Hand-over from the customer visit: remote-controlled dinosaur

The customer sells toys under its own brand, online only, and wants a remote-controlled robot tyrannosaur for children of 3 and up. It expects 60,000 a year. Its returns come mostly from snapped tails, drives jammed with hair and cells that leave their contacts, so the toy must arrive ready to play and survive a 0.8 m drop in its carton.

The toy must travel forward and back, turn, and visibly step. It should roar, light its eyes and answer a pat on the head. Head, jaw and arms should take different poses, and the tail should have some life.

Targets:
- Within 470 mm long, 175 mm wide and 280 mm high; at most 850 g with cells.
- At least 0.25 m/s, on hard floors and short-pile rugs, indoors.
- 4.5 V from AA cells (up to 14.5 x 50.5 mm), reached only with a tool.
- Works with the customer's bought-in 2.4 GHz handset at 10 m, and stops when the signal is lost.
- With the feet held, takes a child's hand: 20 N on chin, snout, claw or tail tip, and 50 N on the back.
- ISO 8124-1 and IEC 62115. Nothing a child can grip may come off at 70 N, no moving gap may trap a 5 mm finger, and a jammed drive must stay cool.
- 12 US dollars ex works, without handset and carton.

The maker is a mid-sized toy factory. It has a toolroom, moulding presses to 350 t, blow moulding, zinc die casting, ultrasonic welding, spraying and pad printing, a sewing room, a board line and hand assembly. Springs, pressings, turned parts, rubber, motors, magnets and printed sleeves come from suppliers nearby.

## Design

**What the brief comes down to**

At the 850 g limit the toy weighs 8.3 N. If a rug drags with a tenth of that, and the toy reaches speed in 0.3 s, the drive must push with about 1.7 N. The hard cases are a hand on the tail or snout with the feet held, because both have long levers about the hips.

**Walking without falling over**

1. **Wheels in the feet, passive legs.** A true walker must carry its weight over one foot. With feet 97 mm apart, that is 8.3 N x 48.5 mm = 0.40 N m at the hip, eight times what a small toy drive gives. Ratchet feet are cheap but go only one way. So each foot has a driven wheel and, 74 mm ahead, a free one. Equal speeds glide and unequal speeds turn. To step, one foot is braked while the other runs.

2. **A link keeps the body level.** An 87 mm link inside each leg makes a parallelogram, so the body can't pitch about the hips. With 20 N on the snout, 168 mm ahead, and one link only 11 mm from its leg's line at the end of its swing, that link takes 20 x 168 / 2 / 11 = 153 N in compression if the two share the moment equally. A free 9 x 3 mm acetal strip would buckle at about 74 N. The leg's wall and three posts therefore guide it, leaving no free span over 29 mm, which buckles near 670 N. Lifting the tail, 222 mm back, puts 202 N on the link.

3. **A rocker couples the hips.** One leg swings as far forward as the other swings back, 15° at most. Friction alone wouldn't hold the body up: the weight takes back about 405 N mm a radian, or 106 N mm at 15°, against roughly 20 of friction. One compression spring in the rocker's window centres both legs. It has 1.56 N/mm and 1.6 mm of preload on a 17 mm arm, which gives 42 N mm at the middle and 451 N mm a radian more.

**The foot drive**

4. **One size 130 motor in each foot.** This keeps the weight low, and no shaft has to cross hip and ankle. Three stages (9:28, 10:34, 10:38) give 40.2:1. At about 7,000 rpm the 34 mm wheel runs at 0.31 m/s.

5. **Torque.** At 0.3 A and 3.5 mN m/A, with 0.9 for each mesh, a wheel gets 0.031 N m, or 1.8 N at the tyre. Driving needs 0.85 N a wheel, and a full step under 0.45 N. The driver limits current to 0.5 A (0.05 N m). The last mesh then carries up to 6 N on 3 mm of module 0.5 tooth, about 13 MPa.

6. **Bearings on both sides of the wheel.** The 3 mm steel axle runs in two acetal bushes, and the wheel's own 5.4 mm journal runs in the foot. Leaning on the back puts about 29 N on a foot; even all on that journal, it is 1.3 MPa.

7. **Jams.** At 0.5 A and 3.75 ohm the motor heats with 0.94 W, and the controller stops it after a second. The driven wheel has 1 mm beside it in its slot, to let less hair in.

**What moves by hand**

8. **No motors above the feet.** Each would add a gearbox, a driver and leads, which eat into the 12 dollars. Neck, jaw and shoulders turn against rubber rings and end on stops: the neck 20° each way, the jaw through 20°, the arms 20° up and 24° down. At 55° down, the thigh would close to 0.8 mm from the arm. A gap that lets in a 5 mm finger should let in a 12 mm one too. With the leg 15° forward, the thigh's edge lies 26.0 mm from the shoulder's axis and the arm's cowl, its lower rear corner cut back, reaches 13.8 mm toward it, which leaves 12.2 mm. The draft of their walls adds 0.3 mm, as much as play of 0.15 mm at each joint can take away. The elbow, at 24° down, leaves about 12.5 mm.

9. **A tail that gives way.** It sways 15° each way on two upright 7.5 mm pins. With 20 N at the tip, 152 mm back, the pins take 3,050 / 42 = 73 N each, about 4 MPa in bending. Two webs across the root join them.

10. **Jaw and arm stops.** 20 N on the chin puts about 103 N on the jaw's stop, so a web and ribs lead it to the pivots. 20 N on the claw puts 1,080 / (2 x 7.7) = 70 N on each of two shoulder lugs.

**Cells, sound and wiring**

11. **Three AA cells side by side in the belly**, low and near the hips, because the head overhangs the toes. The door has one captive screw. Flat sprung fingers press on the cells.

12. **Board above the cells.** It holds the receiver, a dual motor driver, the voice chip and the touch input for two foils under the crown; the model has only its bare plate yet. The plastic body leaves the aerial clear. A slide switch cuts every supply, and lost signal stops the motors.

13. **Leads through the joints.** A motor's pair passes a 7.6 x 5 mm window in the hollow hip journal, runs down the shin and has slack in the foot. Eye and touch leads pass the neck's 16 mm bore.

**Making it, 60,000 a year**

- Shells: injection-moulded ABS, mostly 2 mm thick, split along upright seams so that each half leaves a mould sideways. Blow moulding would make a cheap tail but no pins or screw bosses.
- Colour: ABS coloured through, with separate blue rings and dark toes. This saves masking and spraying, for the price aim.
- Gears: acetal and PA6 by turns, the middle two on steel pins.
- Links, hip connectors, bushes and wheels: acetal, for low friction. Rocker: PA6. Tyres: moulded rubber.
- Axles: cold-headed steel. Contacts: stamped phosphor bronze.
- Bought: motors, 27 mm speaker, switch, LEDs, pins, rubber rings and 48 tapping screws.

**Assembly and service**

1. Build each drive: motor, pins, axle, gears, lid, then press on the tyred wheel.
2. Lay link, drive, free wheel and leads into the open leg and foot. Close both and slide on the toe cap.
3. Close the head round the upper teeth and crown pad. Add cheek plates and jaw.
4. Put a hip connector, leg and arm on each torso half.
5. Lay cell bay, switch, speaker, rocker, tail and head into the right half. Plug in the leads, close with four screws, then fit cells and door.

A foot opens by its toe screw and three more, all on its inner side. The torso must be opened first, because the other foot is in the driver's way. The head doesn't reopen: one of its screws lies under a cemented cheek plate.

**Check against the brief**

- Size: met, 418 x 155 x 247 mm within 470 x 175 x 280 mm.
- Mass: met by estimate, 740 g of 850 g.
- Speed: 0.31 m/s by calculation; to be tested.
- Floors: hard floors suit it. Rugs are to be tested, as the soles clear the floor by only 2.2 mm; if they drag, the wheels must stand out further.
- Forward, back, turn, step, sound, eyes, pat, poses and swaying tail: provided for; to be tested.
- Supply and tool-only access: met. Three 1.5 V cells give 4.5 V, the largest need 44.1 x 50.5 mm of the bay's 44.8 x 56 mm, and a screw holds the door.
- Handset at 10 m and stop on lost signal: to be tested.
- 20 N and 50 N: to be tested. Tail pins (4 MPa) and jaw pegs (56 N x 3 mm / 32 mm³ = 5 MPa) stay far below ABS's yield, about 40 MPa. The neck's stop lug and the foot's link post are estimated near 30 MPa; notches and weld lines have still to be reckoned in.
- 70 N pull: to be tested on first mouldings, above all jaw, tail and the link's post, where local yield is expected and the roots must first be thickened.
- 5 mm finger: missed, at the mouth and the tail's root. The thigh stays at least 12 mm from the arm by calculation. The ankle gap is estimated at 4.6 mm at most; mould tolerances have to be added, and the shin widened if it passes 5 mm. Above and below the tail's root, gaps open to about 7 mm at full sway and need a cover. The mouth can shut on a finger, though only by hand. Before release, the jaw must stop earlier with the narrow back of the mouth filled in, until it can't trap a finger. This costs some poses; how many has to be worked out, together with a filling that clears the teeth and tongue. The model doesn't have these changes yet: its jaw still has the old stop, the back of its mouth isn't filled in, and the tail's root has no cover.
- ISO 8124-1 and IEC 62115: to be tested, once the gaps at mouth and tail are settled.
- Cool when jammed: to be tested with the real motors on the board.
- Hair, cells staying on their contacts, and carton drop: to be tested. The chest seam between speaker and cell bay has a lip and a peg but no screw, since the left leg hides that spot from a driver; if it opens, it needs a catch.
- Ready to play: it leaves assembled, with its cells in.
- Price: not costed; parts and labour must be added up against the 12 dollars. Two motors, hand-posed joints and unpainted shells serve it.

design.py (build123d, millimetres) builds the pieces and their assembly, and ends with product, the parts list, where each made piece names the folder of its shop programs. Its other words: bodies: what moves as one, the first standing still; joins: how the copies of a body hold; joints: a tree, each at 0 in the pose drawn; flexible: thin and springy; stops: copies that meet at the end of a range; loops: pins that close a linkage; couples: gears, screws, belts and cables; rolls: how it runs on the floor; springs: their two ends; cables: drawn only; order: each copy with the way it comes from, and how far; show: about six seconds of the product at work; along: threaded on before the wire is fixed; window: a spring in windows of both bodies; in_place: wound, tied or threaded where it sits; yearly: how many are made in a year; spec: the ratings, loads, sizes and flows of such a product; drives: what moves each axis. Part 1 of 3:

FILE: design.py
"""Remote-controlled robot tyrannosaur. x forward, y to its left, z up; the hip axis stands above the origin."""

import math
from functools import cache
from itertools import accumulate

from build123d import *


# ---------------------------------------------------------------- shells in general
WALL = 2.0
DRAFT, LEAST_DRAFT = 1.0, 0.55
SKIN_DRAFT = 2.5
LINE_W, LINE_DEPTH = 0.8, 0.55  # moulded panel lines
MID = 1.3  # ribs and bosses reach this near to the skin
RIB = 1.2
PLAY = 0.15  # a side, on moulded journals and seats
BELOW = -1.0  # a half body starts this far behind its seam
LIP, LIP_HIGH, LIP_PLAY = 1.05, 1.2, 0.1  # the stepped seam: a tongue, this far under the skin, lies in the other half's rebate

# ---------------------------------------------------------------- axes, as (x, z)
LEG_LENGTH = 87
ANKLE = (0, 39)
HIP = (0, ANKLE[1] + LEG_LENGTH)
SHOULDER = (54, 156)
NECK, NECK_TILT = (49, 172), 28
JAW_PIN, JAW_SLOPE = (97, 184.5), 17.5
TAIL_PIN = (-69.5, 106.5)
LEG_Y, FOOT_Y, ARM_Y, CHEEK_Y = 42, 48.5, 35, 29  # the seams of these links

# ---------------------------------------------------------------- sculpted bodies
# Rows: back x, z; belly x, z; half width; fullness at back and belly; place of the widest line.
TORSO = [
    (-76, 134.5, -76, 78.5, 26.4, 0.51, 0.53, 0.5),
    (-48, 141, -48, 72, 29, 0.52, 0.62, 0.52),
    (-23, 150, -14, 71, 30, 0.54, 0.66, 0.55),
    (-6, 159, 15, 73, 30, 0.54, 0.64, 0.55),
    (7, 168, 39, 92, 29.5, 0.54, 0.58, 0.5),
    (16, 175, 57, 117, 28, 0.52, 0.54, 0.5),
    (22, 180, 66, 140, 26.5, 0.5, 0.52, 0.5),
    (27, 184, 71, 160, 25, 0.48, 0.48, 0.5),
]
SKULL = [
    (40, 229, 40, 193, 29, 0.5, 0.6, 0.55),
    (62, 240, 62, 191, 32, 0.52, 0.7, 0.6),
    (80, 245, 80, 191, 33, 0.54, 0.8, 0.62),
    (98, 247, 98, 191, 33, 0.56, 0.85, 0.65),
    (114, 245, 114, 190, 32.5, 0.55, 0.88, 0.72),
    (128, 239, 128, 191, 30.5, 0.52, 0.88, 0.77),
    (140, 231, 140, 193, 28.5, 0.54, 0.88, 0.8),
    (150, 230, 150, 194, 27.5, 0.56, 0.88, 0.82),
    (166, 230, 166, 195, 26, 0.58, 0.88, 0.85),
    (187, 232, 187, 196, 25, 0.6, 0.88, 0.86),
]
SKULL_ENDS = (22, 22)
TAIL = [
    (-231, 121, -231, 110, 5, 0.5, 0.5, 0.5),
    (-190, 121, -190, 102, 9.5, 0.5, 0.5, 0.52),
    (-145, 122, -145, 91, 15.5, 0.5, 0.5, 0.52),
    (-105, 127, -105, 84, 19.5, 0.5, 0.5, 0.5),
    (-75, 131, -75, 82, 21.7, 0.5, 0.5, 0.5),
    (-62, 130, -62, 83, 20, 0.5, 0.5, 0.5),
]
TAIL_TIP = 7
# The jaw, in its own frame (origin on its pin, rim at z = 0). Rows: x; half width; depth; fullness.
JAW = [(-9, 27, 25, 0.7), (8, 27.5, 27, 0.66), (26, 26.5, 21, 0.62), (45, 24.5, 18, 0.6), (65, 22.5, 18, 0.58), (85, 21, 15, 0.56)]
JAW_ENDS = (7, 20)
# Neck rings: centre x, z; tilt; (radius, height) up the ring.
NECK_RINGS = [
    (*NECK, NECK_TILT, [(24.6, 0.8), (25.6, 9), (22, 20)]),
    (50.5, 181, 41, [(27.5, 1), (27.8, 8), (22, 19)]),
    (55, 189, 51, [(30, 1), (29.2, 9), (17, 22)]),
]
# Outlines, anticlockwise: corner x, z; its rounding; the rounding of the edge that follows.
THIGH = [
    (-32, 121, 10, 6), (-26, 101, 10, 5), (-3, 89, 8, 4), (27, 77, 5, 3), (44, 78, 3, 5), (49, 91, 5, 9), (42, 119, 12, 10),
    (23, 145, 12, 9), (0, 154, 10, 6), (-23, 147, 9, 6),
]
THIGH_OUT, THIGH_IN = 20.5, 10.5
THIGH_LEAN = (-0.05, -0.1)
SHIN = [
    # Its lower end fills the foot's opening through the whole swing, so that no 5 mm finger gets in
    (-21.2, 48, 2, 0.5), (-22.5, 39.5, 0.6, 0.5), (-14, 39.5, 2, 2), (-6, 35, 4, 2), (18, 35, 4, 1), (30.5, 37.3, 1, 1), (29.8, 44, 2, 4),
    (29.5, 50, 5, 5), (26, 57, 2, 7), (32, 76, 4, 7), (30, 100, 4, 5), (-2, 104, 4, 5), (-15, 78, 10, 5), (-21.5, 56, 5, 4),
]
SHIN_OUT, SHIN_IN = 21, 10
SHIN_LEAN = (0, -0.13)
FOOT = [(-39, 2, 2, 2), (54, 2, 1, 0.5), (54, 35.5, 1, 9), (43, 41, 6, 9), (29, 46, 5, 6), (-14, 46, 5, 5), (-30, 44, 5, 5), (-38, 32, 5, 4)]
FOOT_HALF, FOOT_FLARE = 25, 0.037
TOE_X = 54
TOE = [(40, -1, 2, 2), (90, -1, 2, 7), (85, 20, 5, 7), (75, 29, 5, 6), (40, 35, 2, 2)]
TOE_MID = [(40, -2, 2, 2), (93, -2, 2, 3), (90, 20, 8, 3), (78, 32, 8, 3), (40, 39, 2, 2)]
ARM = [
    (48, 158, 3, 2), (53, 145, 3, 2), (68, 134, 4, 2), (79, 132, 4, 2), (96, 144, 3, 1.5), (105, 147, 3, 1), (111, 143, 2, 1),
    (109, 135, 1.5, 1), (117, 138, 3, 2), (119, 150, 4, 2), (110, 157, 4, 2), (96, 158, 4, 2), (76, 149, 2, 2), (66, 158, 3, 2),
]
ARM_HALF = 5.7
COWL = [(43, 153, 4, 3), (47, 143.5, 4, 2), (57, 141, 3, 2), (69, 148, 2, 2), (71, 154, 2, 4), (65, 166, 5, 4), (46, 168, 6, 3)]
COWL_OUT, COWL_IN = 10.5, 6
CHEEK = [(59, 202, 2, 3), (62, 187, 3, 2), (81, 170.5, 1.5, 1.5), (115, 182, 1.5, 2), (117, 188, 1.5, 5), (97, 204, 3, 4), (82, 206, 4, 4)]
CHEEK_OUT = 8
GUARD = [  # the armour strip down the thigh
    (34, 96, 2, 1), (50.3, 92.5, 2, 2.5), (43.4, 119.5, 12, 2.5), (24, 146.2, 10, 2.5), (7, 153.3, 2, 1), (7, 138, 2, 1),
]
GUARD_OUT, GUARD_IN = 15.5, 8.5
BELLY = [(-56, 71.5, 3, 2), (19, 71.5, 3, 3), (20, 98, 4, 3), (-58, 98, 4, 5)]  # round the cell bay
BELLY_HALF = 27.5

# ---------------------------------------------------------------- screws for plastics
FAR = 45
SCREW = {"d": 2.6, "length": 8, "head": 4.9, "high": 2.16, "pilot": 2.1, "clear": 2.9, "boss": 5.4, "recess": 5.4}
SMALL_SCREW = {"d": 2.2, "length": 6.5, "head": 4.2, "high": 1.83, "pilot": 1.75, "clear": 2.5, "boss": 4.6, "recess": 4.6}
SPIGOT, SCREW_FLOOR = 1.0, 1.6

# ---------------------------------------------------------------- tail
TAIL_SWAY = 15
TAIL_FRONT, TORSO_REAR = -65, -76.5
TAIL_PIN_D, TAIL_PIN_BORE, TAIL_FLAT, TAIL_PIN_LONG = 7.5, 4, 19, 4.5
TAIL_WEBS = (2.95, 1.5)  # two walls across the root join its pins: their distance from the axis, and thickness
TAIL_SEAT, TAIL_STOPS = (6.6, 3.2), (-2.2, 2.2)  # half length and thickness; heights of two ribs
TAIL_RINGS = [((-91, 103), 18, 21.3, 23.6), ((-139, 105), 14, 16.8, 18.8), ((-188, 110), 9.5, 10, 11.6)]  # centre, diameter, foot, top
TAIL_SCREWS = [(*ring[0], y) for ring, y in zip(TAIL_RINGS, (6, 3, 0))]
TAIL_LINES = [
    [(-129, 128), (-130, 111), (-131, 84)],
    [(-179, 126), (-181, 112), (-183, 94)],
    [(-105, 123), (-110, 115), (-153, 114), (-158, 118)],
    [(-194, 118), (-201, 114), (-224, 116)],
    [(-98, 102), (-113, 99), (-119, 92)],
    [(-144, 106), (-161, 105), (-165, 100)],
    [(-191, 110), (-209, 110.5)],
]
TAIL_PLATES = [
    [(-112, 124.2), (-81, 128.5), (-83, 132.3), (-112, 126.4)], [(-160, 119.8), (-132, 121), (-134, 125), (-160, 122)],
    [(-222, 119), (-184, 119), (-186, 122.8), (-222, 121.6)],
]
TAIL_SCALES = [  # the plates of its underside
    [(-128, 86.6), (-84, 81.3), (-84, 86), (-128, 92)], [(-177, 97.4), (-136, 88.4), (-136, 93), (-177, 102.5)],
    [(-208, 104.6), (-187, 100.6), (-187, 104), (-208, 108.5)],
]

# ---------------------------------------------------------------- neck
NECK_TURN = 20
NECK_GAP, DECK = 0.25, 3
COLLAR_D, COLLAR_BORE, COLLAR_FLANGE = 23.8, 16, 30
NECK_RING, NECK_RING_Z = (21.5, 1.5), -1.55  # friction O-ring: bore, cord
SQUEEZE = 0.25
NECK_LUG = (19, 7, 2.8)  # reach, half width, thickness

# ---------------------------------------------------------------- head
EYE = [(103, 213.5, 1.5), (113, 211.5, 6), (123.5, 213.5, 1.5), (129, 223, 0.8), (118, 229.5, 6), (103, 231, 6), (96.5, 224, 1)]
EYE_SEAT, EYE_WALL = 22, 1.5
LAMP, LAMP_Y, LAMP_D = (111, 221), 22.5, 3  # a 3 mm LED
TEMPLE = [(66, 209.5, 5), (93, 210.5, 5), (90, 224, 5), (86, 234.5, 3), (72, 230, 7), (61.5, 218, 6)]
MUZZLE = [(132.5, 211, 4), (143, 206, 7), (170, 204.5, 5), (169, 222, 5), (133, 222, 4)]
LIP_LINE = [(110, 194.5), (128, 198.5), (145, 201), (162, 202), (175.5, 203), (179, 213), (182, 215), (190, 216)]
BROW_LINE = [(94.5, 226), (92.5, 238)]
NOSTRIL, NOSTRIL_Y = (163, 228.6), 7.5  # its floor lies where it is still open to the top of the snout
CROWN, CROWN_SIZE, CROWN_DOME = (100, 237), (20, 7.5), (97, 185, 62)  # flange centre; half axes; the dome's x, z, radius
TOUCH_FOIL, TOUCH_Y, TOUCH_Z = (14, 4, 0.2), 2.6, 244.4  # two foils under the crown pad feel a pat
HEAD_SCREWS = [(86, 215, 12), (68, 221, 12), (158, 214, 9), (70, 187, 8)]  # the last lies under the cheek plate
CHEEK_PEGS, PEG_D, PEG_LONG, PEG_PLAY = [(72.5, 198.5), (95, 198.5)], 3, 3.2, 0.15
CHEEK_DIMPLES = [(90, 197.5), (104, 187.5)]
CHEEK_VENTS = [[(70.5, 188), (75, 193.5)], [(78.5, 179), (83, 184.5)]]
PALATE, PALATE_SLOPE = (120, 190.5), -5.5  # the frame of the upper teeth
PALATE_PLAN = [(62, 6, 4), (56.5, 16.5, 6), (45, 21.5, 6), (20, 24.5, 6), (-1, 26.5, 2)]
PALATE_LOW, PALATE_FLANGE, PALATE_TOP = 0.8, 5, 6.5
PALATE_RIBS, CROWN_RIBS = [(6, 24), (44, 19.5)], (-11, 4)  # slotted, to hold these two
CROWN_TAB, CROWN_TAB_X = (22, 20, 1.5), 96
# Teeth: x, y; the way the row runs there; length along the row; height.
UPPER_TEETH = [
    (8, 23.3, -5, 13, 4.5), (22, 21.9, -6, 12.5, 7.5), (35.5, 20.3, -7, 12, 7.5), (47, 17.6, -22, 10, 8), (55, 11.8, -52, 8, 8),
    (59, 4, -78, 7, 8),
]
LOWER_TEETH = [
    (23, 21.8, -4, 12, 5), (36.5, 20.6, -6, 12.5, 8), (50, 19.2, -6, 12.5, 9), (62.5, 17.8, -8, 11, 10),
    (72.5, 13.6, -35, 9.5, 11), (78.5, 4.8, -72, 8, 11),
]
TOOTH_THICK = 3.8
TONGUE = [(2, 15, 5, 0.6), (25, 16, 7, 0.6), (48, 14.5, 10, 0.6), (72, 12, 11, 0.6)]
TONGUE_ENDS = (8, 11)
TONGUE_PEGS, GUM = (24, 54), 1.8
JAW_LINES = [[(1, -14), (17, -7)], [(10, -17), (28, -8)]]
JAW_RIM_LINE, JAW_RIM_FROM, JAW_REAR, JAW_REAR_DRAFT = 3.5, 12, -8, 3
JAW_OPENS, JAW_SHUTS, JAW_SIDE = 5, 15, CHEEK_Y - 0.25
JAW_PEG_D, JAW_PEG_BORE, JAW_RING = 7, 3.4, (7, 1.5)
JAW_EAR = [(-7.4, -1), (9, -1), (9, 0.3), (3, 4), (-3, 4), (-7.4, 0.3)]  # blends the peg's hub into the rim
JAW_EAR_Y, JAW_THICK_Y = (25.5, 27), 24.2  # the wall under it is thick from this y on
JAW_WEB_X, JAW_RIB_Y = 7.3, (3.8, 5)  # a wall across the jaw, and two ribs from it to the stop
JAW_STOP, JAW_STOP_HALF = (13.8, 16.4), 7  # a rib on the throat: its depths under the jaw's rim, and its half width

# ---------------------------------------------------------------- arms
ARM_WALL = 1.5
ARM_ROOM = [*ARM[:5], (108.2, 147.4, 2, 1.5), (108.2, 157, 2, 2), *ARM[11:]]
ARM_RAISE, ARM_LOWER, LEFT_ARM_POSE = 20, 24, 20  # the lower stop keeps the arm 12 mm clear of the thigh's swing, for fingers
ELBOW, WRIST = (75, 141), (99, 151.3)
SHOULDER_CAP_D, ELBOW_CAP_D, WRIST_CAP_D = 18, 12, 10
ARM_SCREWS = [(*ELBOW, -1), (*WRIST, -1)]
ARM_BOSS_D, ARM_BOSS_HIGH = 7.6, 0.7  # rims round the screws
CLAW_SLIT = (108.5, 1.3)  # from x; half width
SHOULDER_PAD, SHOULDER_HUB = (21, 28.8), (12, 22)  # diameter and y
SHOULDER_PEG_D, SHOULDER_RING, SHOULDER_PEG_END = 7, (7, 1.5), SHOULDER_HUB[1] - 0.03
ARM_LUG_R, ARM_LUG_W, ARM_LUGS = 7.7, 2.4, [(-59, -31), (121, 149)]  # two curved stop lugs, from angle to angle
WASHER_SCREW = {"d": 2.6, "length": 6, "head": 4.9, "high": 2.3, "pilot": 2.1, "flange": 9}

# ---------------------------------------------------------------- legs
HIP_SWING = 15
STRIDE = 4
HIP_RING, ANKLE_RING = (40, 24.8, 16.2), (44.5, 29.8, 17.8)  # outside, bore, radius of the pegs
RING_HIGH, RING_PEG_D, RING_PEGS = 2.8, 2.4, (90, 210, 330)
HIP_RING_Y, HIP_CAP_Y = 21.3, 23.8
KNEE, KNEE_D, KNEE_Y = (27, 88), 25, 24.2
THIGH_LINES = [
    [(10, 108), (20, 98)], [(-10, 147.5), (-20, 142), (-25.5, 128), (-31, 128.5)], [(-17, 104), (-13, 92)], [(-20.5, 132), (-23, 124)],
]
THIGH_DOTS = [(-14.3, 142.3), (-18.2, 138.5)]
GUARD_LINES = [[(33, 117), (50, 121)], [(35, 112), (50, 116)]]
SHIN_LINES = [
    [(4, 90), (-5, 83), (-11, 70), (-13, 57)], [(20, 78), (13, 72), (13, 63), (10, 58)], [(14, 56), (32, 59.5)],
    [(17, 52), (34, 55.5)], [(-22, 71), (-11.5, 69.5)], [(-24, 65), (-12.5, 63.5)],
]
INNER_SHIN_LINES = [[(24, 82), (14, 74), (8, 60)], *SHIN_LINES[2:4]]
SHIN_PANEL = [[(23, 50.5), (25, 41)]]
SHIN_DOTS = [(9, 70), (8.5, 66), (8, 62)]
LEG_SCREWS = [(37, 93, 5), (-15, 112, 5), (-7, 68, 5), (-12, 139, 2)]
LINK_OFFSET, LINK_POST_D, LINK_POST_BORE = (14, 9.5), 10, 5.6
LINK_Y, LINK_THICK, LINK_W, LINK_GUIDES = 34.4, 3, 9, (66, 88, 110)
LINK_EYE, LINK_SLEEVE = (13.6, 4.5), (12.6, 2.7)  # diameters and lengths; the upper eye's sleeve shows through the leg's slot
HIP_PAD, HIP_HUB = (42, 31.2), (22.4, 23.7)  # diameter and y
HIP_JOURNAL_D, HIP_PILOT, HIP_SCREW_AT, HIP_KEY = 18, 0.7, 5, (6.4, 2.6)  # two pegs key it to the leg: radius and diameter
PLUG_WINDOW = (7.6, 5)  # passes a JST PHR-2 plug, 5.8 x 4.5
ANKLE_PIN_D, ANKLE_HUB_D = 8.4, 12.6
LEAD_EYE, LEAD_EYE_D = (9.5, 36), 3  # a flared eye beside the ankle's hub

# ---------------------------------------------------------------- the rocker that couples the hips
# Places in the levers' frame: its origin is on the hip axis, and the levers point along -x.
LEVER, LEVER_TILT, LEVER_THICK, LEVER_SLOT = 22, -20, 3, (19.2, 25.4)
BALL_D, BALL_Y, BEAM = 6, 22.4, (10, 4.4, 3)  # the beam's height at its middle and at the balls, and its thickness
STEM_D, STEM_BORE, STEM_SHOULDER_D = 8, 4.6, 9.6
BULKHEADS, BULKHEAD_THICK, BULKHEAD_FOOT = (-31, -50), 2.2, -7.5
SPRING_Z, SPRING_SEAT, VANE_THICK, VANE_RIM, WINDOW_HALF = 17, 7, 2, 2.5, 4.3
# 1.56 N/mm and 2.5 N of preload: 42 N mm at the middle, against 20 of friction in the greased joints of both legs, and
# 450 N mm a radian more, against the 405 that the body's weight takes back. A stride asks under 0.45 N of each wheel.
SPRING = {"wire": 0.6, "outer": 5.8, "active_coils": 6, "free_length": 15.6}

# ---------------------------------------------------------------- feet
EAR_Y, EAR_HUB_Y, LEG_GAP = 26.2, 28.4, 18
LEG_OPENING = [(-23.8, 33), (31.5, 33), (32, 44), (31, 66), (-23.8, 66)]
FOOT_LINES = [
    [(17, 0), (18, 11), (26, 17), (37, 35), (43, 45)], [(27, 0), (27.5, 9), (34, 15), (44, 31), (48, 35)],
    [(48.5, 0), (49, 20), (51, 31)],  # ends short of the front edge, so that it leaves no fin there
    [(-26, 43), (-26.5, 14), (-36, 14)], [(-22, 0), (-15, 17)],
]
INSTEP = [(33, 41, 1, 1), (53.6, 32, 1, 1), (53.6, 37.6, 1, 2), (44, 42.2, 5, 2), (33, 45, 1, 1)]  # the ridge that runs to the middle toe
INSTEP_HALF = 10.5
FOOT_DOTS = [(22.5, 8), (-31, 19), (-30.5, 26)]
FOOT_SCREWS = [(41, 31, 8), (-27, 35, 6)]
ANKLE_SCREW = (*ANKLE, 8)
POST_RIB_PITCH, POST_RIB_Y, POST_RIB_TOP = 4, 17.2, 60  # four ribs carry the link's post down to the sole
MOTOR_ROOM_D = 21  # they are cut back behind the motor
NOSE = [(47, 4.6, 1, 1.5), (80, 4.9, 2, 3), (79, 18, 3, 5), (73, 25.7, 4, 6), (47, 30.5, 1, 1)]  # carries the toe cap
NOSE_HALF, NOSE_WALL, TOE_HALF, TOE_LEAN = 24.85, 1.6, 27, (-0.1, -0.1)
SOLE_Z, TOE_SCREW, TOE_SCREW_Y = 2, (72, 16), 23.5

# ---------------------------------------------------------------- foot drive
MODULE, SHIFT, BACKLASH = 0.5, 0.35, 0.08
STAGES = [(9, 28), (10, 34), (10, 38)]  # from the motor: 40.2 to 1; gears and their centres are precision moulded, to 0.03
WHEEL_D, TYRE, WHEEL_W, AXLE_D = 34, 2, 9, 3
AXLE_ENDS, AXLE_COLLAR = (-20.5, 3), (4.4, -16.25, -15.25)  # the collar's diameter and faces
WHEEL_SEAT_D = 2.5  # passes the bush, knurl and all
AXLE_GRIP, TYRE_STRETCH = 0.07, 0.025  # the axle's press in gear and wheel, besides the knurl
WHEEL_STUB, STUB_POST_D = (5.4, 9.5), 8.6  # diameter and end of the wheel's journal, which runs in the foot's inner half
TYRE_BEAD = (0.5, 1.6)  # height and width of the ridge that keeps the tyre on
BUSH, BUSH_FLANGE, BUSH_BOSS_D = (4.8, 3.3), (6.4, 0.6), 7.6  # diameters and lengths
RISE = LEG_LENGTH * (1 - math.cos(math.radians(STRIDE)))  # of the feet in the stride
AXLE = (-14, WHEEL_D / 2 - RISE)
SHAFTS = [(AXLE[0] + sum(MODULE * sum(pair) / 2 for pair in STAGES[k:]), AXLE[1]) for k in range(4)]  # motor, two gear pins, axle
MOTOR_Y, CASE_WALL, LID_Y, SEAT_Y = -6.5, 1.5, -16.5, 18.7
MESH_A, MESH_B = (-11.5, -8.5), (-14.8, -11.8)  # the two planes of the gears
CASE_HALF, CASE_RIM = 11.6, 1.2
CASE_SCREWS = [(AXLE[0] - 9.2, AXLE[1] + 9.2), (SHAFTS[0][0] + 6.6, AXLE[1] - 9.2)]
MOTOR_CAN, MOTOR_BOSS_D, MOTOR_NOSE_D, MOTOR_SHAFT_D = (15.1, 20.1, 25), 10, 6.15, 2  # size 130
MOTOR_BOSS_LONG, MOTOR_SHAFT_LONG = 2.3, 9.5
CRUSH_RIB_D, CRUSH = 1.4, 0.04  # four ribs of the cradle grip the can
PINION_GRIP, BUSH_GRIP, GEAR_HUB_D, CRADLE_END = 0.05, 0.06, 5, 6
GEAR_GATE, GATE_WELL = (4.2, 0), (2, 0.5)  # the gears are gated on their webs, off the thrust faces; diameter and depth of a well for the stub
LEAD_GRIP = (2.4, 2.8)  # width and depth of the channel that holds the motor's leads
GEAR_PIN, GEAR_PIN_Y = (2, 12), -17.9
ROLLER_D, ROLLER_W, ROLLER_PIN = 16, 9, (3, 24)
ROLLER = (60, ROLLER_D / 2 - RISE)

# ---------------------------------------------------------------- torso
CHEST_LINES = [
    [(49, 135), (47, 126), (51, 118.5), (64, 116.5)], [(49.5, 131), (68, 128.5)], [(41, 112.5), (44, 106), (54, 103.5)],
    [(32, 96), (33, 90), (36.5, 89.8)], [(26, 172), (43, 174)], [(19, 145), (25, 149)], [(18, 169), (24, 161)],
    [(-71, 118), (-60, 112)], [(-50, 86), (-44, 94)], [(63, 154), (73, 151)], [(24.5, 80.5), (28, 77)], [(29, 84), (32.5, 80.5)],
    [(60, 145), (70, 142)],
]
HAUNCH_LINE = [(31, 142), (39, 129), (41, 114), (35, 98), (26, 88)]
BACK_PLATES = [[(-44, 140.3), (-16, 151), (-18, 154.6), (-44, 142.6)], [(-3, 159.3), (15, 172.4), (13, 174.6), (-4, 161.2)]]
TORSO_SCREWS = [(-53.5, 97.5, 10), (-46, 130, 6), (30, 160, 8), (38, 139, 10)]  # from the left, as in head and tail
TORSO_PINS, TRAY_RIBS = [(-12, 148), (25, 90)], (-14, 14)
SWITCH, SWITCH_TILT, SWITCH_BODY, SWITCH_TRAVEL = (37.1, 94.9), 133, (12.7, 6.6, 6.4), 2.3
SWITCH_SLOT, KNOB = (10.8, 4.6), (3.8, 3.8, 5.1)
SPEAKER, SPEAKER_TILT, SPEAKER_SIZE = (51.2, 126.8), 112, (27, 3)
VENTS = [[(51.5, 118.4), (64, 116.5)], [(55.5, 130.2), (68, 128.5)]]  # two of the lines go through, before the speaker
VENT_SIZE = (1.2, 12)  # width, half length

# ---------------------------------------------------------------- cell bay and board
BAY = (-16, 71.4)  # the middle of its mouth
CELL_D, CELL_LONG, CELL_PITCH = 14.3, 50.3, 14.8  # IEC LR6; the bay takes the largest, 14.5 x 50.5
BAY_HALF, BAY_DEEP, BAY_WALL = (28, 22.4), 15, 1.5
CELL_Z, BAY_LUG, DOOR_THICK, DOOR_SCREW_X = 7.45, 2.4, 1.8, -33.3
DOOR_SCREW = SMALL_SCREW | {"length": 7, "neck": (1.5, 2.1), "clear": 1.9}  # captive: driven once through the door, which then hangs on its neck
CONTACT_T, CONTACT_W, CONTACT_R, CONTACT_Z, CONTACT_X = 0.38, 5, 1.2, 23, 21
CONTACT_BENDS, CONTACT_TIP, CONTACT_FOOT = (97, 35), 3, 3
BOARD_SIZE, BOARD_Z, BOARD_HOLES = (50, 40, 1.2), 29, [(-10, -16), (10, 16)]
RIBBON_X, RIBBON_T = (-21, -13), 0.2  # lifts the cells' rear ends, behind the ankles

SOCKETS = {  # JST, 2 poles: XH (3 A) for the supply, PH (2 A) for the rest
    "supply": (20.5, 0), "left motor": (20.5, 12), "right motor": (20.5, -12), "speaker": (13.5, -15), "left eye": (13.5, 7.5),
    "right eye": (13.5, -7.5), "touch": (13.5, 0),
}
SOCKET_PITCH, SUPPLY_PITCH, PLUG_HIGH, LEAD_D, SUPPLY_LEAD_D = 2, 2.5, 10, 1, 1.3


# ================================================================ forms
def tan(degrees):
    return math.tan(math.radians(degrees))


def polar(centre, radius, degrees):
    return centre[0] + radius * math.cos(math.radians(degrees)), centre[1] + radius * math.sin(math.radians(degrees))


def xz(point, y=0.0):
    return Vector(point[0], y, point[1])


def flipped(shape):
    return shape.mirror(Plane.XZ)


def through(rows, steps):
    """A curve through rows of sizes, steps apart, that never overshoots them; it runs on straight past its ends."""
    rates = [[(v - u) / h for u, v in zip(a, b)] for a, b, h in zip(rows, rows[1:], steps)]
    slopes = [rates[0], *([2 * p * q / (p + q) if p * q > 0 else 0 for p, q in zip(a, b)] for a, b in zip(rates, rates[1:])), rates[-1]]
    places = [0, *accumulate(steps)]

    def at(s):
        if not 0 <= s <= places[-1]:
            k = 0 if s < 0 else -1
            return [v + p * (s - places[k]) for v, p in zip(rows[k], slopes[k])]
        k = min(sum(p <= s for p in places), len(steps)) - 1
        t, h = (s - places[k]) / steps[k], steps[k]
        return [
            (1 + 2 * t) * (1 - t) ** 2 * a + t * (1 - t) ** 2 * h * p + t * t * (3 - 2 * t) * b + t * t * (t - 1) * h * q
            for a, b, p, q in zip(rows[k], rows[k + 1], slopes[k], slopes[k + 1])
        ]

    return at


def hull(rows, wall=0.0, ends=(0, 0), below=BELOW):
    """Half of a sculpted body, on the +y side, wall inside its skin. ends: the depth of each dome; at 0 the body runs on past its last row."""
    steps = [(math.dist(a[:2], b[:2]) + math.dist(a[2:4], b[2:4])) / 2 for a, b in zip(rows, rows[1:])]
    at, length = through(rows, steps), sum(steps)
    first, last = ends[0] or -3 - wall, length - (ends[1] or -3 - wall)
    count = max(round((last - first) / 8), 6)
    places = [(first + (last - first) * k / count, 0) for k in range(count + 1)]
    for turn in (18, 35, 50, 63, 75, 85):
        sink = math.sin(math.radians(turn))
        places = [(first - (ends[0] - wall) * sink, turn)] * bool(ends[0]) + places + [(last + (ends[1] - wall) * sink, turn)] * bool(ends[1])
    sections = []
    for s, turn in places:
        row, before, after = at(s), at(s - 3), at(s + 3)
        a, b, (half, full_a, full_b, widest) = xz(row[:2]), xz(row[2:4]), row[4:]
        way, middle, size = (b - a).normalized(), a + (b - a) * widest, math.cos(math.radians(turn))
        steep = [1 / way.cross((xz(after[i:]) - xz(before[i:])).normalized()).length for i in (0, 2)]
        a, b = (middle + (p - middle) * size for p in (a + way * wall * steep[0], b - way * wall * steep[1]))
        half = (half - wall * math.hypot(1, (after[4] - before[4]) / 6)) * size
        lean = tan(SKIN_DRAFT) * min(1 / size, 4)
        up = lambda p, y: p + Vector(0, y, 0)
        side = lambda p, out, full: [
            up(p - out * below * lean, below), up(p - out * full * half * lean, full * half), up(middle + (p - middle) * full, half),
        ]
        poles = [*side(a, -way, full_a), up(middle, half), *side(b, way, full_b)[::-1]]
        sections.append(Wire([Edge.make_bspline(poles, [0, 0, 0, 0, 1, 2, 3, 4, 4, 4, 4], 3), Edge.make_line(poles[-1], poles[0])]))
    return Solid.make_loft(sections)


def moved_in(corners, by):
    """The corners of an anticlockwise outline whose edges are each moved inward."""
    out = []
    for k, corner in enumerate(corners):
        p, a, b = xz(corner), xz(corners[k - 1]), xz(corners[(k + 1) % len(corners)])
        u, v = (p - a).normalized(), (b - p).normalized()
        along = (u + v).normalized()
        turn = u.X * along.Z - u.Z * along.X
        inward = Vector(-along.Z, 0, along.X) * (by[k - 1] + by[k]) / (2 * u.dot(along))
        out.append(p + inward + along * (by[k - 1] - by[k]) / 2 * turn / (turn * turn + 0.12))
    return out


def pad(corners, high, wall=0.0, lean=(0, 0), about=(0, 0), below=BELOW):
    """A flat-sided body on the +y side, with rounded corners and edges, wall inside its skin. lean: the slope of its face along x and z."""
    top, count, levels = high - wall, len(corners), []
    for rise, share in ((0, 0), (0.6, 0), (0.93, 0), (0.99, 0.45), (1, 1)):
        y = below + (top - below) * rise
        points = moved_in(corners, [wall + y * tan(SKIN_DRAFT) + share * max(c[3] - 0.55 * wall, 0.4) for c in corners])
        levels.append([p + Vector(0, y + rise * (lean[0] * (p.X - about[0]) + lean[1] * (p.Z - about[1])), 0) for p in points])

    def arm(i, j):
        """Where the rounding of corner i ends on its way to corner j, at each level."""
        share = min(max(corners[i][2] - 0.3 * wall, 0.6) / (levels[0][j] - levels[0][i]).length, 0.46)
        return [level[i] + (level[j] - level[i]) * share for level in levels]

    nets = []
    for i in range(count):
        j = (i + 1) % count
        nets += [[arm(i, i - 1), [level[i] for level in levels], arm(i, j)], [arm(i, j), arm(j, i)]]
    caps = [Face(Wire([Edge.make_bezier(*(row[k] for row in net)) for net in nets])) for k in (0, -1)]
    return Solid(Shell([*map(Face.make_bezier_surface, nets), *caps]))


def polygon(points):
    return Face(Wire.make_polygon(points))


def prism(corners, y0, y1):
    """A side outline, drawn straight across from y0 to y1."""
    return Solid.extrude(polygon([xz(c, y0) for c in corners]), (0, y1 - y0, 0))


def block(x0, x1, y0, y1, z0, z1):
    return Solid.make_box(x1 - x0, y1 - y0, z1 - z0, Plane((x0, y0, z0)))


def turned(at, profile):
    """A round feature about an axis across the robot at (x, z), from a profile of (radius, y)."""
    face = polygon([Vector(at[0], y, at[1] - r) for r, y in profile])
    return Solid.revolve(face, 360, Axis(xz(at), (0, 1, 0)))


def post(at, d, y0, y1, draft=0.6):
    """A round post of diameter d at y0, which widens toward y1 by its draft."""
    return turned(at, [(0, y0), (d / 2, y0), (d / 2 + abs(y1 - y0) * tan(draft), y1), (0, y1)])


def axis_frame(at, tilt):
    """A frame at (x, z) whose z axis leans forward by tilt."""
    return Pos(xz(at)) * Rot(0, tilt, 0)


def framed(at, tilt, x, z):
    """The place (x, z) of the point x, z of a frame that leans forward by tilt."""
    return polar(polar(at, x, -tilt), z, 90 - tilt)


def on_neck(x, z):
    return framed(NECK, NECK_TILT, x, z)


def spun(at, tilt, profile):
    """A round feature about a leaning axis in the middle plane, from a profile of (radius, height)."""
    return axis_frame(at, tilt) * Solid.revolve(polygon([Vector(0, -r, h) for r, h in profile]), 360, Axis.Z)


def taper(corners, y0, y1, draft=DRAFT):
    """An anticlockwise side outline at y0, which narrows toward y1 by its draft (or widens, if that is negative)."""
    near, far = [xz(c, y0) for c in corners], [p + Vector(0, y1, 0) for p in moved_in(corners, [abs(y1 - y0) * tan(draft)] * len(corners))]
    sides = [polygon([near[k - 1], near[k], far[k], far[k - 1]]) for k in range(len(corners))]
    return Solid(Shell([polygon(near), polygon(far), *sides]))


def rectangle(x0, x1, z0, z1):
    return [(x0, z0), (x1, z0), (x1, z1), (x0, z1)]


def banks(points, width):
    """The two sides of a line of that width through points (x, z)."""
    ways = [(xz(b) - xz(a)).normalized() for a, b in zip(points, points[1:])]
    steps = [Vector(-(u + v).Z, 0, (u + v).X) * width / 2 / (1 + u.dot(v)) for u, v in zip([ways[0], *ways], [*ways, ways[-1]])]
    return [[((xz(p) + step * side).X, (xz(p) + step * side).Z) for p, step in zip(points, steps)] for side in (-1, 1)]


def line(points, y=15, curved=False):
    """A panel line, straight across the body; it has its width at y, and opens by its draft."""
    rims = []
    for level in (-3, FAR):
        right, left = ([xz(p, level) for p in side] for side in banks(points, LINE_W + 2 * (level - y) * tan(LEAST_DRAFT)))
        if not curved:
            return taper([(p.X, p.Z) for p in right + left[::-1]], -3, FAR, -LEAST_DRAFT)
        sides = [Edge.make_spline(side, parameters=[0, *accumulate(map(math.dist, points, points[1:]))]) for side in (right, left)]
        rims.append(Wire([sides[0], Edge.make_line(right[-1], left[-1]), sides[1], Edge.make_line(left[0], right[0])]))
    return Solid.make_loft(rims, ruled=True)


def patch(corners, grow=0.0, y0=-3, y1=FAR, draft=0.0):
    """An anticlockwise outline with rounded corners (x, z, rounding), grown all round, from y0 to y1; it narrows toward y1 by its draft."""

    def rim(y, out):
        points, edges = [p + Vector(0, y, 0) for p in moved_in(corners, [-out] * len(corners))], []
        arm = lambda i, j: points[i] + (points[j] - points[i]) * min(corners[i][2] / math.dist(corners[i][:2], corners[j][:2]), 0.45)
        for i in range(len(points)):
            j = (i + 1) % len(points)
            edges += [Edge.make_bezier(arm(i, i - 1), points[i], arm(i, j)), Edge.make_line(arm(i, j), arm(j, i))]
        return Wire(edges)

    if draft:
        return Solid.make_loft([rim(y0, grow), rim(y1, grow - abs(y1 - y0) * tan(draft))], ruled=True)
    return Solid.extrude(Face(rim(y0, grow)), (0, y1 - y0, 0))


def both_sides(half):
    """A plan outline (x, y, rounding) from its left half, which runs from front to rear."""
    return [*half, *((x, -y, r) for x, y, r in half[::-1])]


def upright(shape):
    """A feature that was drawn along y, stood up along z."""
    return shape.rotate(Axis.X, 90)


def arc_slot(centre, radius, start, end, width, y0, y1):
    """A slot along an arc; a pin of its width would stop at the angles start and end."""
    side = lambda r: [xz(polar(centre, r, a), y0) for a in (start, (start + end) / 2, end)]
    cap = lambda a, way: xz(polar(polar(centre, radius, a), width / 2, a + 90 * way), y0)
    outer, inner = side(radius + width / 2), side(radius - width / 2)
    edges = [outer, (outer[2], cap(end, 1), inner[2]), inner, (inner[0], cap(start, -1), outer[0])]
    return Solid.extrude(Face(Wire([Edge.make_three_point_arc(*e) for e in edges])), (0, y1 - y0, 0))


def pin_slot(centre, radius, start, end, pin, y0, y1):
    """An arc slot with play at its sides, whose ends stop a pin at the angles start and end."""
    short = math.degrees((PLAY - 0.02) / radius)
    return arc_slot(centre, radius, start + short, end - short, pin + 2 * PLAY, y0, y1)


def peg(at, d, root, tip, draft=0.0):
    """A peg with a lead-in; one that grips has no draft."""
    r = d / 2 - abs(tip - root) * tan(draft)
    return turned(at, [(0, root), (d / 2, root), (r, tip - math.copysign(0.4, tip - root)), (r - 0.3, tip), (0, tip)])


def socket(at, d, mouth, depth, floor=None, draft=0):
    """A hole with a lead-in, which opens by its draft; depth is signed. With a floor it runs on, narrower, to core out its boss."""
    r, way, rim = d / 2, math.copysign(1, depth), d / 2 + abs(depth) * tan(draft)
    rest = [(0, mouth + depth)] if floor is None else [(r - 0.3, mouth + depth), (r - 0.3 - abs(floor - mouth - depth) * tan(0.6), floor), (0, floor)]
    return turned(at, [(0, mouth - way * 0.1), (rim + 0.35, mouth - way * 0.1), (rim, mouth + way * 0.3), (r, mouth + depth), *rest])


def dot(at, y0=-3, d=1.6):
    return post(at, d, y0, FAR, 0)


def rib(a, b, y0, thick=RIB):
    """A rib from a to b, whose free edge is at y0."""
    right, left = banks([a, b], thick)
    return taper(right + left[::-1], y0, FAR, -LEAST_DRAFT)


def engraved(skin, marks, depth=LINE_DEPTH):
    """A skin with its panel lines, dots and shallow panels sunk in."""
    return skin(0.0).cut(*marks).fuse(skin(depth))


def reach(body, at):
    """How far out a body stands at (x, z)."""
    return max(p.Y for p, _ in body.find_intersection_points(Axis(xz(at), (0, 1, 0))))


def inside(bodies, features, start=0.2):
    """Ribs and bosses, ended within the wall from y = start on."""
    beyond = block(-300, 300, start, FAR + 5, -50, 300).cut(*bodies)
    return [max(feature.cut(beyond).solids(), key=lambda s: -s.bounding_box().min.Y) for feature in features]


def seam():
    """All that lies behind the seam of a half shell."""
    return block(-300, 300, -FAR, 0, -50, 300)


def lip(hollow, tongue, gaps):
    """The tongue along a half shell's seam, or the rebate that takes it. hollow gives the bodies that lie so far under the skin."""
    sheet = polygon([xz(p) for p in rectangle(-300, 300, -50, 300)])
    outer, inner = (LIP, WALL - 0.05) if tongue else (LIP - LIP_PLAY, WALL + 2 * LIP_PLAY)
    band = sheet.cut(*hollow(inner)).cut(*sheet.cut(*hollow(outer)).faces()).cut(*gaps)
    return [Solid.extrude(face, (0, -LIP_HIGH if tongue else LIP_HIGH + LIP_PLAY, 0)) for face in band.faces() if face.area > 2]


def lip_mode(tongue):
    return Mode.ADD if tongue else Mode.SUBTRACT


def bezel(at, d, y0, y1, foot=8):
    """A raised ring, d across at y0, round a flat centre at y1."""
    r, groove = d / 2, 0.27 * d
    return turned(at, [
        (0, y0 - foot), (r + 0.2, y0 - foot), (r, y0), (groove + 1.1, y1), (groove + 0.7, y1), (groove + 0.6, y1 - 0.7),
        (groove - 0.1, y1 - 0.7), (groove - 0.3, y1), (0, y1),
    ])


# A screw place is (x, z, y): the two bosses meet y past the seam, inside the half that takes the thread.
def screw_tube(place, screw):
    return post(place, screw["recess"] + 2.6, -place[2], FAR)


def screw_recess(place, screw):
    """The head's well, the clearance hole and the socket for the other half's boss."""
    y, r, clear, socket = -place[2], screw["recess"] / 2, screw["clear"] / 2, screw["boss"] / 2 + 0.1
    seat = y + SPIGOT + SCREW_FLOOR
    return turned(place, [
        (0, y - 1), (socket + 0.2, y - 1), (socket + 0.2, y), (socket, y + 0.3), (socket, y + SPIGOT), (clear, y + SPIGOT),
        (clear, seat), (r, seat), (r + (FAR - seat) * tan(0.6), FAR), (0, FAR),
    ])


def screw_boss(place, screw):
    y, r = place[2] - SPIGOT, screw["boss"] / 2
    return turned(place, [(0, y), (r - 0.3, y), (r, y + 0.3), (r + (FAR - y) * tan(0.6), FAR), (0, FAR)])


def pilot(at, screw, mouth, floor):
    r, way = screw["pilot"] / 2, math.copysign(1, floor - mouth)
    return turned(at, [
        (0, mouth - way * 0.1), (r + 0.35, mouth - way * 0.1), (r + 0.03, mouth + way * 0.4),
        (r + 0.03 - abs(floor - mouth) * tan(LEAST_DRAFT), floor), (0, floor),
    ])


def screwed(places, screw, heads, room):
    """Bosses and holes of a half shell: for the screws' heads, or for their threads."""
    if heads:
        return [screw_tube(p, screw) for p in places], [screw_recess(p, screw) for p in places]
    return [screw_boss(p, screw) for p in places], [pilot(p, screw, p[2] - SPIGOT, reach(room, p) - 0.4) for p in places]


# ================================================================ skins
@cache
def torso_skin(wall=0.0):
    return hull(TORSO, wall)


@cache
def skull_skin(wall=0.0):
    return hull(SKULL, wall, SKULL_ENDS)


@cache
def tail_skin(wall=0.0):
    return hull(TAIL, wall, (TAIL_TIP, 0))


@cache
def jaw_skin(wall=0.0):
    """The jaw's tub, in its own frame."""
    rows = [(x, half, x, -half, depth, full, full, 0.5) for x, half, depth, full in JAW]
    return hull(rows, wall, JAW_ENDS).rotate(Axis.X, -90)


@cache
def neck_rings(wall=0.0):
    rings = []
    for k, (x, z, tilt, ((r0, h0), (r1, h1), (r2, h2))) in enumerate(NECK_RINGS):
        foot = [(0, h0 - 3), (r0 - wall - 0.3, h0 - 3)] if k == 0 else [
            (0, h0 - 3 + wall), (r0 - wall - 5, h0 - 2 + wall), (r0 - wall - 0.6, h0 + 0.7 * wall),
        ]
        rings.append(spun(
            (x, z), tilt, [*foot, *[(r0 - wall, h0 + 1 + wall)] * bool(k), (r1 - wall, h1), (r2 - wall, h2 - wall), (0, h2 + 3 - wall)],
        ))
    over_deck = taper([on_neck(*p) for p in rectangle(-50, 50, NECK_GAP + wall, 80)], -2, FAR)
    return [ring & over_deck for ring in rings]


@cache
def thigh_skin(outer, wall=0.0):
    if outer:
        return pad(THIGH, THIGH_OUT, wall, THIGH_LEAN, (0, 110))
    return pad([(*c[:3], 2) for c in THIGH], THIGH_IN, wall)


@cache
def shin_skin(outer, wall=0.0):
    if outer:
        return pad(SHIN, SHIN_OUT, wall, SHIN_LEAN, (0, 55))
    return pad([(*c[:3], 2) for c in SHIN], SHIN_IN, wall)


@cache
def guard_skin(outer, wall=0.0):
    return pad(GUARD, GUARD_OUT if outer else GUARD_IN, wall)


@cache
def foot_skin(wall=0.0):
    return pad(FOOT, FOOT_HALF, wall, (FOOT_FLARE, 0))


@cache
def toe_lobes(wall=0.0):
    side = pad(TOE, TOE_HALF, wall, TOE_LEAN, (TOE_X, 5))
    middle = pad(TOE_MID, 10.5, wall, (-0.03, 0), (TOE_X, 5))
    return side, middle


# ================================================================ tail
def tail_hollows(wall, heads):
    """The larger rings are cored out, unless a screw's well fills them."""
    return [post(at, d - 2 * wall - 2, top - wall - 0.5, 0, 1) for at, d, _, top in TAIL_RINGS[: 1 if heads else 2]]


def tail_outline(wall=0.0):
    """The tail's root: it ends inside the torso, with a flat above and below for its pins."""
    z = TAIL_PIN[1]
    step, high, front = TORSO_REAR - 2 - wall, TAIL_FLAT - wall, TAIL_FRONT + 3 * wall
    return taper(rectangle(-260, step + 0.3, 60, 150), -2, FAR, 9).fuse(taper(rectangle(-100, front, z - high, z + high), -2, FAR))


@cache
def tail_blank():
    (x, z), r, end = TAIL_PIN, TAIL_PIN_D / 2, TAIL_FLAT + TAIL_PIN_LONG
    webs = [rib((x + way * TAIL_WEBS[0], z - end), (x + way * TAIL_WEBS[0], z + end), 0, TAIL_WEBS[1]) for way in (1, -1)]
    with BuildPart() as tail:
        add(engraved(tail_skin, [line(points) for points in TAIL_LINES]))
        add([pad([(*c, 1, 0.8) for c in plate], 5.5 - k) for k, plate in enumerate(TAIL_PLATES)])
        add([pad([(*c, 1, 0.8) for c in plate], 7 - 1.8 * k) for k, plate in enumerate(TAIL_SCALES)])
        add([bezel(at, d, foot, top, 6) for at, d, foot, top in TAIL_RINGS])
        add(tail_outline(), mode=Mode.INTERSECT)
        add(spun(TAIL_PIN, 0, [(0, -end), (r - 0.4, -end + 0.05), (r, -end + 0.5), (r, end - 0.5), (r - 0.4, end - 0.05), (0, end)]))
        add([tail_skin(WALL) & tail_outline(WALL), seam()], mode=Mode.SUBTRACT)
        add(inside([tail_skin(MID) & tail_outline(MID)], webs, -0.5))
        add(spun(TAIL_PIN, 0, [(0, 1.2 - end), (TAIL_PIN_BORE / 2, 1.2 - end), (TAIL_PIN_BORE / 2, end - 1.2), (0, end - 1.2)]), mode=Mode.SUBTRACT)
    return tail.part


@cache
def tail_lip(tongue):
    return lip(lambda wall: [tail_skin(wall)], tongue, [block(TORSO_REAR - 6.5 - 0.3 * tongue, 0, -5, 5, 0, 200)])


def tail_half(heads):
    room = tail_skin(WALL).fuse(*tail_hollows(WALL, heads))
    bosses, holes = screwed(TAIL_SCREWS, SMALL_SCREW, heads, room)
    with BuildPart() as tail:
        add(tail_blank())
        add(tail_hollows(WALL, heads), mode=Mode.SUBTRACT)
        add(inside([tail_skin(MID), *tail_hollows(MID, heads)], bosses))
        add(holes, mode=Mode.SUBTRACT)
        add(tail_lip(heads), mode=lip_mode(heads))
    return tail.part


def make_tail_left():
    return tail_half(True)


def make_tail_right():
    return flipped(tail_half(False))


# ================================================================ torso
LINK_RADIUS, LINK_ANGLE = math.hypot(*LINK_OFFSET), math.degrees(math.atan2(LINK_OFFSET[1], LINK_OFFSET[0]))
LINK_TOP, LINK_FOOT = (polar(at, LINK_RADIUS, LINK_ANGLE) for at in (HIP, ANKLE))
LINK_POST_END = LINK_Y + LINK_EYE[1] + 1
LEVER_FRAME, STEM_LONG = axis_frame(HIP, LEVER_TILT), BULKHEAD_THICK - BULKHEADS[1] - LEVER


def on_lever(x, z):
    return framed(HIP, LEVER_TILT, x, z)


def stem_radius(x):
    return STEM_D / 2 + (x - BULKHEADS[0]) * tan(LEAST_DRAFT)


def link_post(at, root, tip):
    """A post of the parallelogram, with a lead-in; it has its diameter at the link's face."""
    r, way = LINK_POST_D / 2, math.copysign(1, tip - root)
    narrow = lambda y: r - (abs(y - root) - abs(tip - root) + LINK_POST_END - LINK_Y) * tan(LEAST_DRAFT)
    return turned(at, [(0, root), (narrow(root), root), (narrow(tip), tip - way * 0.9), (r - 0.9, tip), (0, tip)])


def torso_outline(deck=0.0, past=0.0):
    """The torso ends in the tail's opening and in the neck's deck."""
    return taper([(TORSO_REAR - past, 40), (120, 40), on_neck(70, -deck), on_neck(-70, -deck), (TORSO_REAR - past, 205)], -2, FAR)


@cache
def torso_hollow(wall):
    """What lies wall inside the torso's skin."""
    body = torso_skin(wall) & torso_outline(DECK * wall / WALL, 3)
    hip, shoulder = post(HIP, HIP_PAD[0] - 2 * wall, HIP_PAD[1] - wall, 5, DRAFT), post(
        SHOULDER, SHOULDER_PAD[0] - 2.5 * wall, SHOULDER_PAD[1] - 1.6 * wall, 5, 0.6,
    )
    return [body, pad(BELLY, BELLY_HALF, wall), hip, shoulder]


def torso_notches(grow=0.0):
    """Openings across the seam: cell bay, neck bore, switch slot and speaker vents."""
    x, z = BAY
    long, wide = (size + BAY_WALL + PLAY + grow for size in BAY_HALF)
    bay = taper(rectangle(x - long, x + long, z - 4, z + 7), wide, -2, -LEAST_DRAFT)
    lug = taper(rectangle(x + DOOR_SCREW_X - 3.2 - grow, x, z - 4, z + 4), 3.2 + grow, -2, -DRAFT)
    r = NECK_RING[0] / 2 + NECK_RING[1] - SQUEEZE + grow
    bore = spun(NECK, NECK_TILT, [(0, -6), (r, -6), (r, 3), (0, 3)])
    slot = axis_frame(SWITCH, SWITCH_TILT) * upright(patch(
        [(x * SWITCH_SLOT[0], y * SWITCH_SLOT[1], 2.2) for x, y in rectangle(-0.5, 0.5, -0.5, 0.5)], grow, -0.5, 7,
    ))
    sides = [banks(vent, VENT_SIZE[0] + 2 * grow) for vent in VENTS]
    vents = [taper(right + left[::-1], VENT_SIZE[1] + grow, -2, -DRAFT) for right, left in sides]
    return [bay, lug, bore, slot, *vents]

def speaker_seat():
    """Three ribs take the speaker's rim. A baffle and two walls shut the room before it, so that only its front sounds through the vents."""
    at, r = (lambda *p: framed(SPEAKER, SPEAKER_TILT, *p)), SPEAKER_SIZE[0] / 2
    rim, end, face = r - 2.5, r + 2, 0.3 + RIB / 2
    seat = spun(SPEAKER, SPEAKER_TILT, [(0, -SPEAKER_SIZE[1] - 0.2), (r + 0.1, -SPEAKER_SIZE[1] - 0.08), (r + 0.1, 0.08), (0, 0.2)])
    window = spun(SPEAKER, SPEAKER_TILT, [(0, -1), (r - 1.4, -1), (r - 1.4, 3), (0, 3)])
    return [
        *(rib(at(u, -4.6), at(u, face), y) - seat - window for u, y in ((-rim, 3), (0, rim - 0.5), (rim, 3))),
        rib(at(-end, face), at(end, face), 0) - window, *(rib(at(u, -0.5), at(u, 12), 0) for u in (-end, end)),
    ]


def rocker_seat():
    """Two bulkheads bear the rocker's stem; its vane passes between two ribs, on which the spring's end stands."""
    bulkheads = [rib(on_lever(x, BULKHEAD_FOOT), on_lever(x, 45), 0, BULKHEAD_THICK) for x in BULKHEADS]
    ends = (BULKHEADS[0] + 3, BULKHEADS[1] - 3)
    bore = spun(HIP, LEVER_TILT + 90, [(0, ends[0]), *((stem_radius(x) + PLAY, x) for x in ends), (0, ends[1])])
    places = (way * (VANE_THICK / 2 + 0.35 + RIB / 2) - LEVER for way in (1, -1))
    return [*(wall - bore for wall in bulkheads), *(rib(on_lever(x, SPRING_Z - 4), on_lever(x, SPRING_Z + 5), SPRING_SEAT) for x in places)]


def torso_ribs():
    x, z = TAIL_PIN
    sway = math.radians(TAIL_SWAY)
    stop = x + (TAIL_FRONT - x - 0.4) * math.cos(sway) + reach(tail_skin(), (TAIL_FRONT, z + 1.4)) * math.sin(sway)
    bulkhead = lambda height: HIP[0] + BULKHEADS[1] / math.cos(math.radians(LEVER_TILT)) + (height - HIP[1]) * tan(LEVER_TILT)
    stops = [rib((stop + 0.05, z + up), (bulkhead(z + up), z + up), 17, 1.6) for up in TAIL_STOPS]
    (half, thick), near = TAIL_SEAT, TAIL_FLAT + 0.45
    seats = [taper(rectangle(x - half, x + half, *sorted((z + way * near, z + way * (near + thick)))), 0, FAR, -LEAST_DRAFT) for way in (1, -1)]
    neck_stop = taper([on_neck(*p) for p in rectangle(3.6 - NECK_LUG[0], 6.6 - NECK_LUG[0], -6.5, -2)], NECK_LUG[1], FAR, -LEAST_DRAFT)
    neck_stop -= axis_frame(NECK, NECK_TILT) * Rot(0, 0, -NECK_TURN) * block(-30, 0, -10, NECK_LUG[1] + 0.02, -10, 5)
    top = BAY[1] + BAY_DEEP + BAY_WALL + 0.15
    at_switch, ends = (lambda *p: framed(SWITCH, SWITCH_TILT, *p)), SWITCH_BODY[0] / 2 + 0.75
    switch = [rib(at_switch(u, -SWITCH_BODY[2] - 2), at_switch(u, 4), 0) for u in (-ends, 0, ends)]
    switch[1] -= axis_frame(SWITCH, SWITCH_TILT) * block(-3, 3, -1, SWITCH_BODY[1] / 2 + 0.1, -SWITCH_BODY[2] - 0.1, 0.1)
    return [
        *seats, *stops, neck_stop, *switch, *speaker_seat(), *rocker_seat(),
        *(rib((BAY[0] + u, top), (BAY[0] + u, top + 8), BAY_HALF[1] - 1.5) for u in TRAY_RIBS),
        post(HIP, HIP_HUB[0], HIP_HUB[1], FAR), post(SHOULDER, *SHOULDER_HUB, FAR),
        post(LINK_TOP, LINK_POST_D - 0.4, HIP_HUB[1] + 0.5, FAR), rib(HIP, LINK_TOP, HIP_HUB[1] + 0.8, 3),  # the link's post stands on the hub too
    ]


def torso_holes():
    x, z = TAIL_PIN
    r, end = TAIL_PIN_D / 2 + PLAY, TAIL_FLAT + TAIL_PIN_LONG + 0.5
    bore, ring, floor = SHOULDER_PEG_D / 2 + PLAY, SHOULDER_RING[0] / 2 + SHOULDER_RING[1] + 0.25, ARM_Y - COWL_IN - SHOULDER_RING[1] + SQUEEZE
    face, hip, (hub_y, pad_y) = SHOULDER_PAD[1], HIP_JOURNAL_D / 2 + PLAY, (HIP_HUB[1], HIP_PAD[1])
    return [
        spun(TAIL_PIN, 0, [(0, -end), (r, -end), (r, end), (0, end)]),
        turned(SHOULDER, [(0, 20), (bore - 0.08, 20), (bore, floor), (ring, floor), (ring, face - 0.2), (ring + 0.3, face + 0.1), (0, face + 0.1)]),
        *(pin_slot(SHOULDER, ARM_LUG_R, start - ARM_LOWER, end + ARM_RAISE, ARM_LUG_W, face - 1.8, face + 1) for start, end in ARM_LUGS),
        turned(HIP, [(0, hub_y - 0.1), (hip + 0.5, hub_y - 0.1), (hip + 0.05, hub_y + 0.4), (hip - 0.02, pad_y + 1), (0, pad_y + 1)]),
        post(LINK_TOP, LINK_POST_BORE - 0.1, LINK_POST_END - 1.8, hub_y),
    ]


@cache
def torso_blank():
    with BuildPart() as torso:
        add(engraved(torso_skin, [*map(line, CHEST_LINES), line(HAUNCH_LINE, 22, True)]))
        add([pad([(*c, 1, 0.8) for c in plate], 6) for plate in BACK_PLATES])
        add(torso_outline(), mode=Mode.INTERSECT)
        add([pad(BELLY, BELLY_HALF), post(HIP, *HIP_PAD, 5, DRAFT), post(SHOULDER, *SHOULDER_PAD, 12, DRAFT)])
        add(link_post(LINK_TOP, HIP_HUB[1] + 1.5, LINK_POST_END))
        add([*torso_hollow(WALL), seam()], mode=Mode.SUBTRACT)
        add(inside(torso_hollow(MID), torso_ribs(), -0.5))
        add([*torso_notches(), *torso_holes()], mode=Mode.SUBTRACT)
    return torso.part


@cache
def torso_lip(tongue):
    short = 0.3 * tongue
    ends = [block(-100, TORSO_REAR + 1.5 + short, -5, 5, 0, 200), prism([on_neck(*p) for p in rectangle(-70, 70, -DECK - 1.5 - short, 30)], -5, 5)]
    return lip(lambda wall: [torso_skin(wall), pad(BELLY, BELLY_HALF, wall)], tongue, [*ends, *torso_notches(0.8 + short)])


def torso_half(heads):
    room = torso_skin(WALL)
    bosses, holes = screwed(TORSO_SCREWS, SCREW, heads, room)
    if heads:
        bosses += [post(at, PEG_D + 0.6, 0, FAR).fuse(peg(at, PEG_D, 1, -PEG_LONG)) for at in TORSO_PINS]
    else:
        bosses += [post(at, PEG_D + 2.4, 0, FAR) for at in TORSO_PINS]
        holes += [socket(at, PEG_D + PEG_PLAY, 0, PEG_LONG + 0.3, reach(room, at) - 1.5) for at in TORSO_PINS]
    with BuildPart() as torso:
        add(torso_blank())
        add(inside(torso_hollow(MID), bosses))
        add(holes, mode=Mode.SUBTRACT)
        add(torso_lip(heads), mode=lip_mode(heads))
    return torso.part


def make_torso_left():
    return torso_half(True)


def make_torso_right():
    return flipped(torso_half(False))


# ================================================================ head
PALATE_FRAME, JAW_FRAME = axis_frame(PALATE, PALATE_SLOPE), axis_frame(JAW_PIN, JAW_SLOPE)


def cheek_seat(wall=0.0):
    return taper([(p.X, p.Z) for p in moved_in(CHEEK, [-PLAY - wall] * len(CHEEK))], CHEEK_Y - wall, FAR, -DRAFT)


@cache
def head_hollow(wall):
    r = COLLAR_BORE / 2 + WALL - wall
    throat = spun(NECK, NECK_TILT, [(0, -11), (r, -8), (r, 5), (0, 5)])
    return [skull_skin(wall).fuse(*neck_rings(wall)) - cheek_seat(wall), throat]


def crown_plug(grow, z0, z1):
    return Solid.extrude(Face(Wire([Edge.make_ellipse(CROWN_SIZE[0] + grow, CROWN_SIZE[1] + grow, Plane((CROWN[0], 0, z0)))])), (0, 0, z1 - z0))


def head_notches(grow=0.0):
    """Openings across the seam, for the upper teeth and the crown pad."""
    return [PALATE_FRAME * upright(patch(both_sides(PALATE_PLAN), PLAY + grow, -5, PALATE_FLANGE)), crown_plug(PLAY + grow, CROWN[1], CROWN[1] + 15)]


def collar():
    """The neck's journal, with the groove of its friction ring, its flange and its stop lug."""
    r, groove, flange, under = COLLAR_D / 2, NECK_RING[0] / 2, COLLAR_FLANGE / 2, -DECK - 0.3
    tube = spun(NECK, NECK_TILT, [
        (0, 1.5), (r, 1.5), *((x, NECK_RING_Z + z) for x, z in ((r, 1.05), (groove, 0.85), (groove, -0.85), (r, -1.05))), (r, under),
        (flange, under - 0.35), (flange, under - 2), (0, under - 3.8),
    ])
    return [tube, taper([on_neck(*p) for p in rectangle(-NECK_LUG[0], -r, under - 0.4 - NECK_LUG[2], under - 0.4)], -2, NECK_LUG[1])]


def jaw_stop():
    """The back of the open jaw lies against this rib. The shut jaw stops on the teeth."""
    high, low = JAW_STOP
    face = lambda depth: (JAW_REAR + depth * tan(JAW_REAR_DRAFT) - 0.02, -depth)
    corners = [(JAW_REAR - 6, -low), face(low), face(high), (JAW_REAR - 6, -high)]
    return taper([framed(JAW_PIN, JAW_SLOPE + JAW_OPENS, *p) for p in corners], -0.5, JAW_STOP_HALF, LEAST_DRAFT)
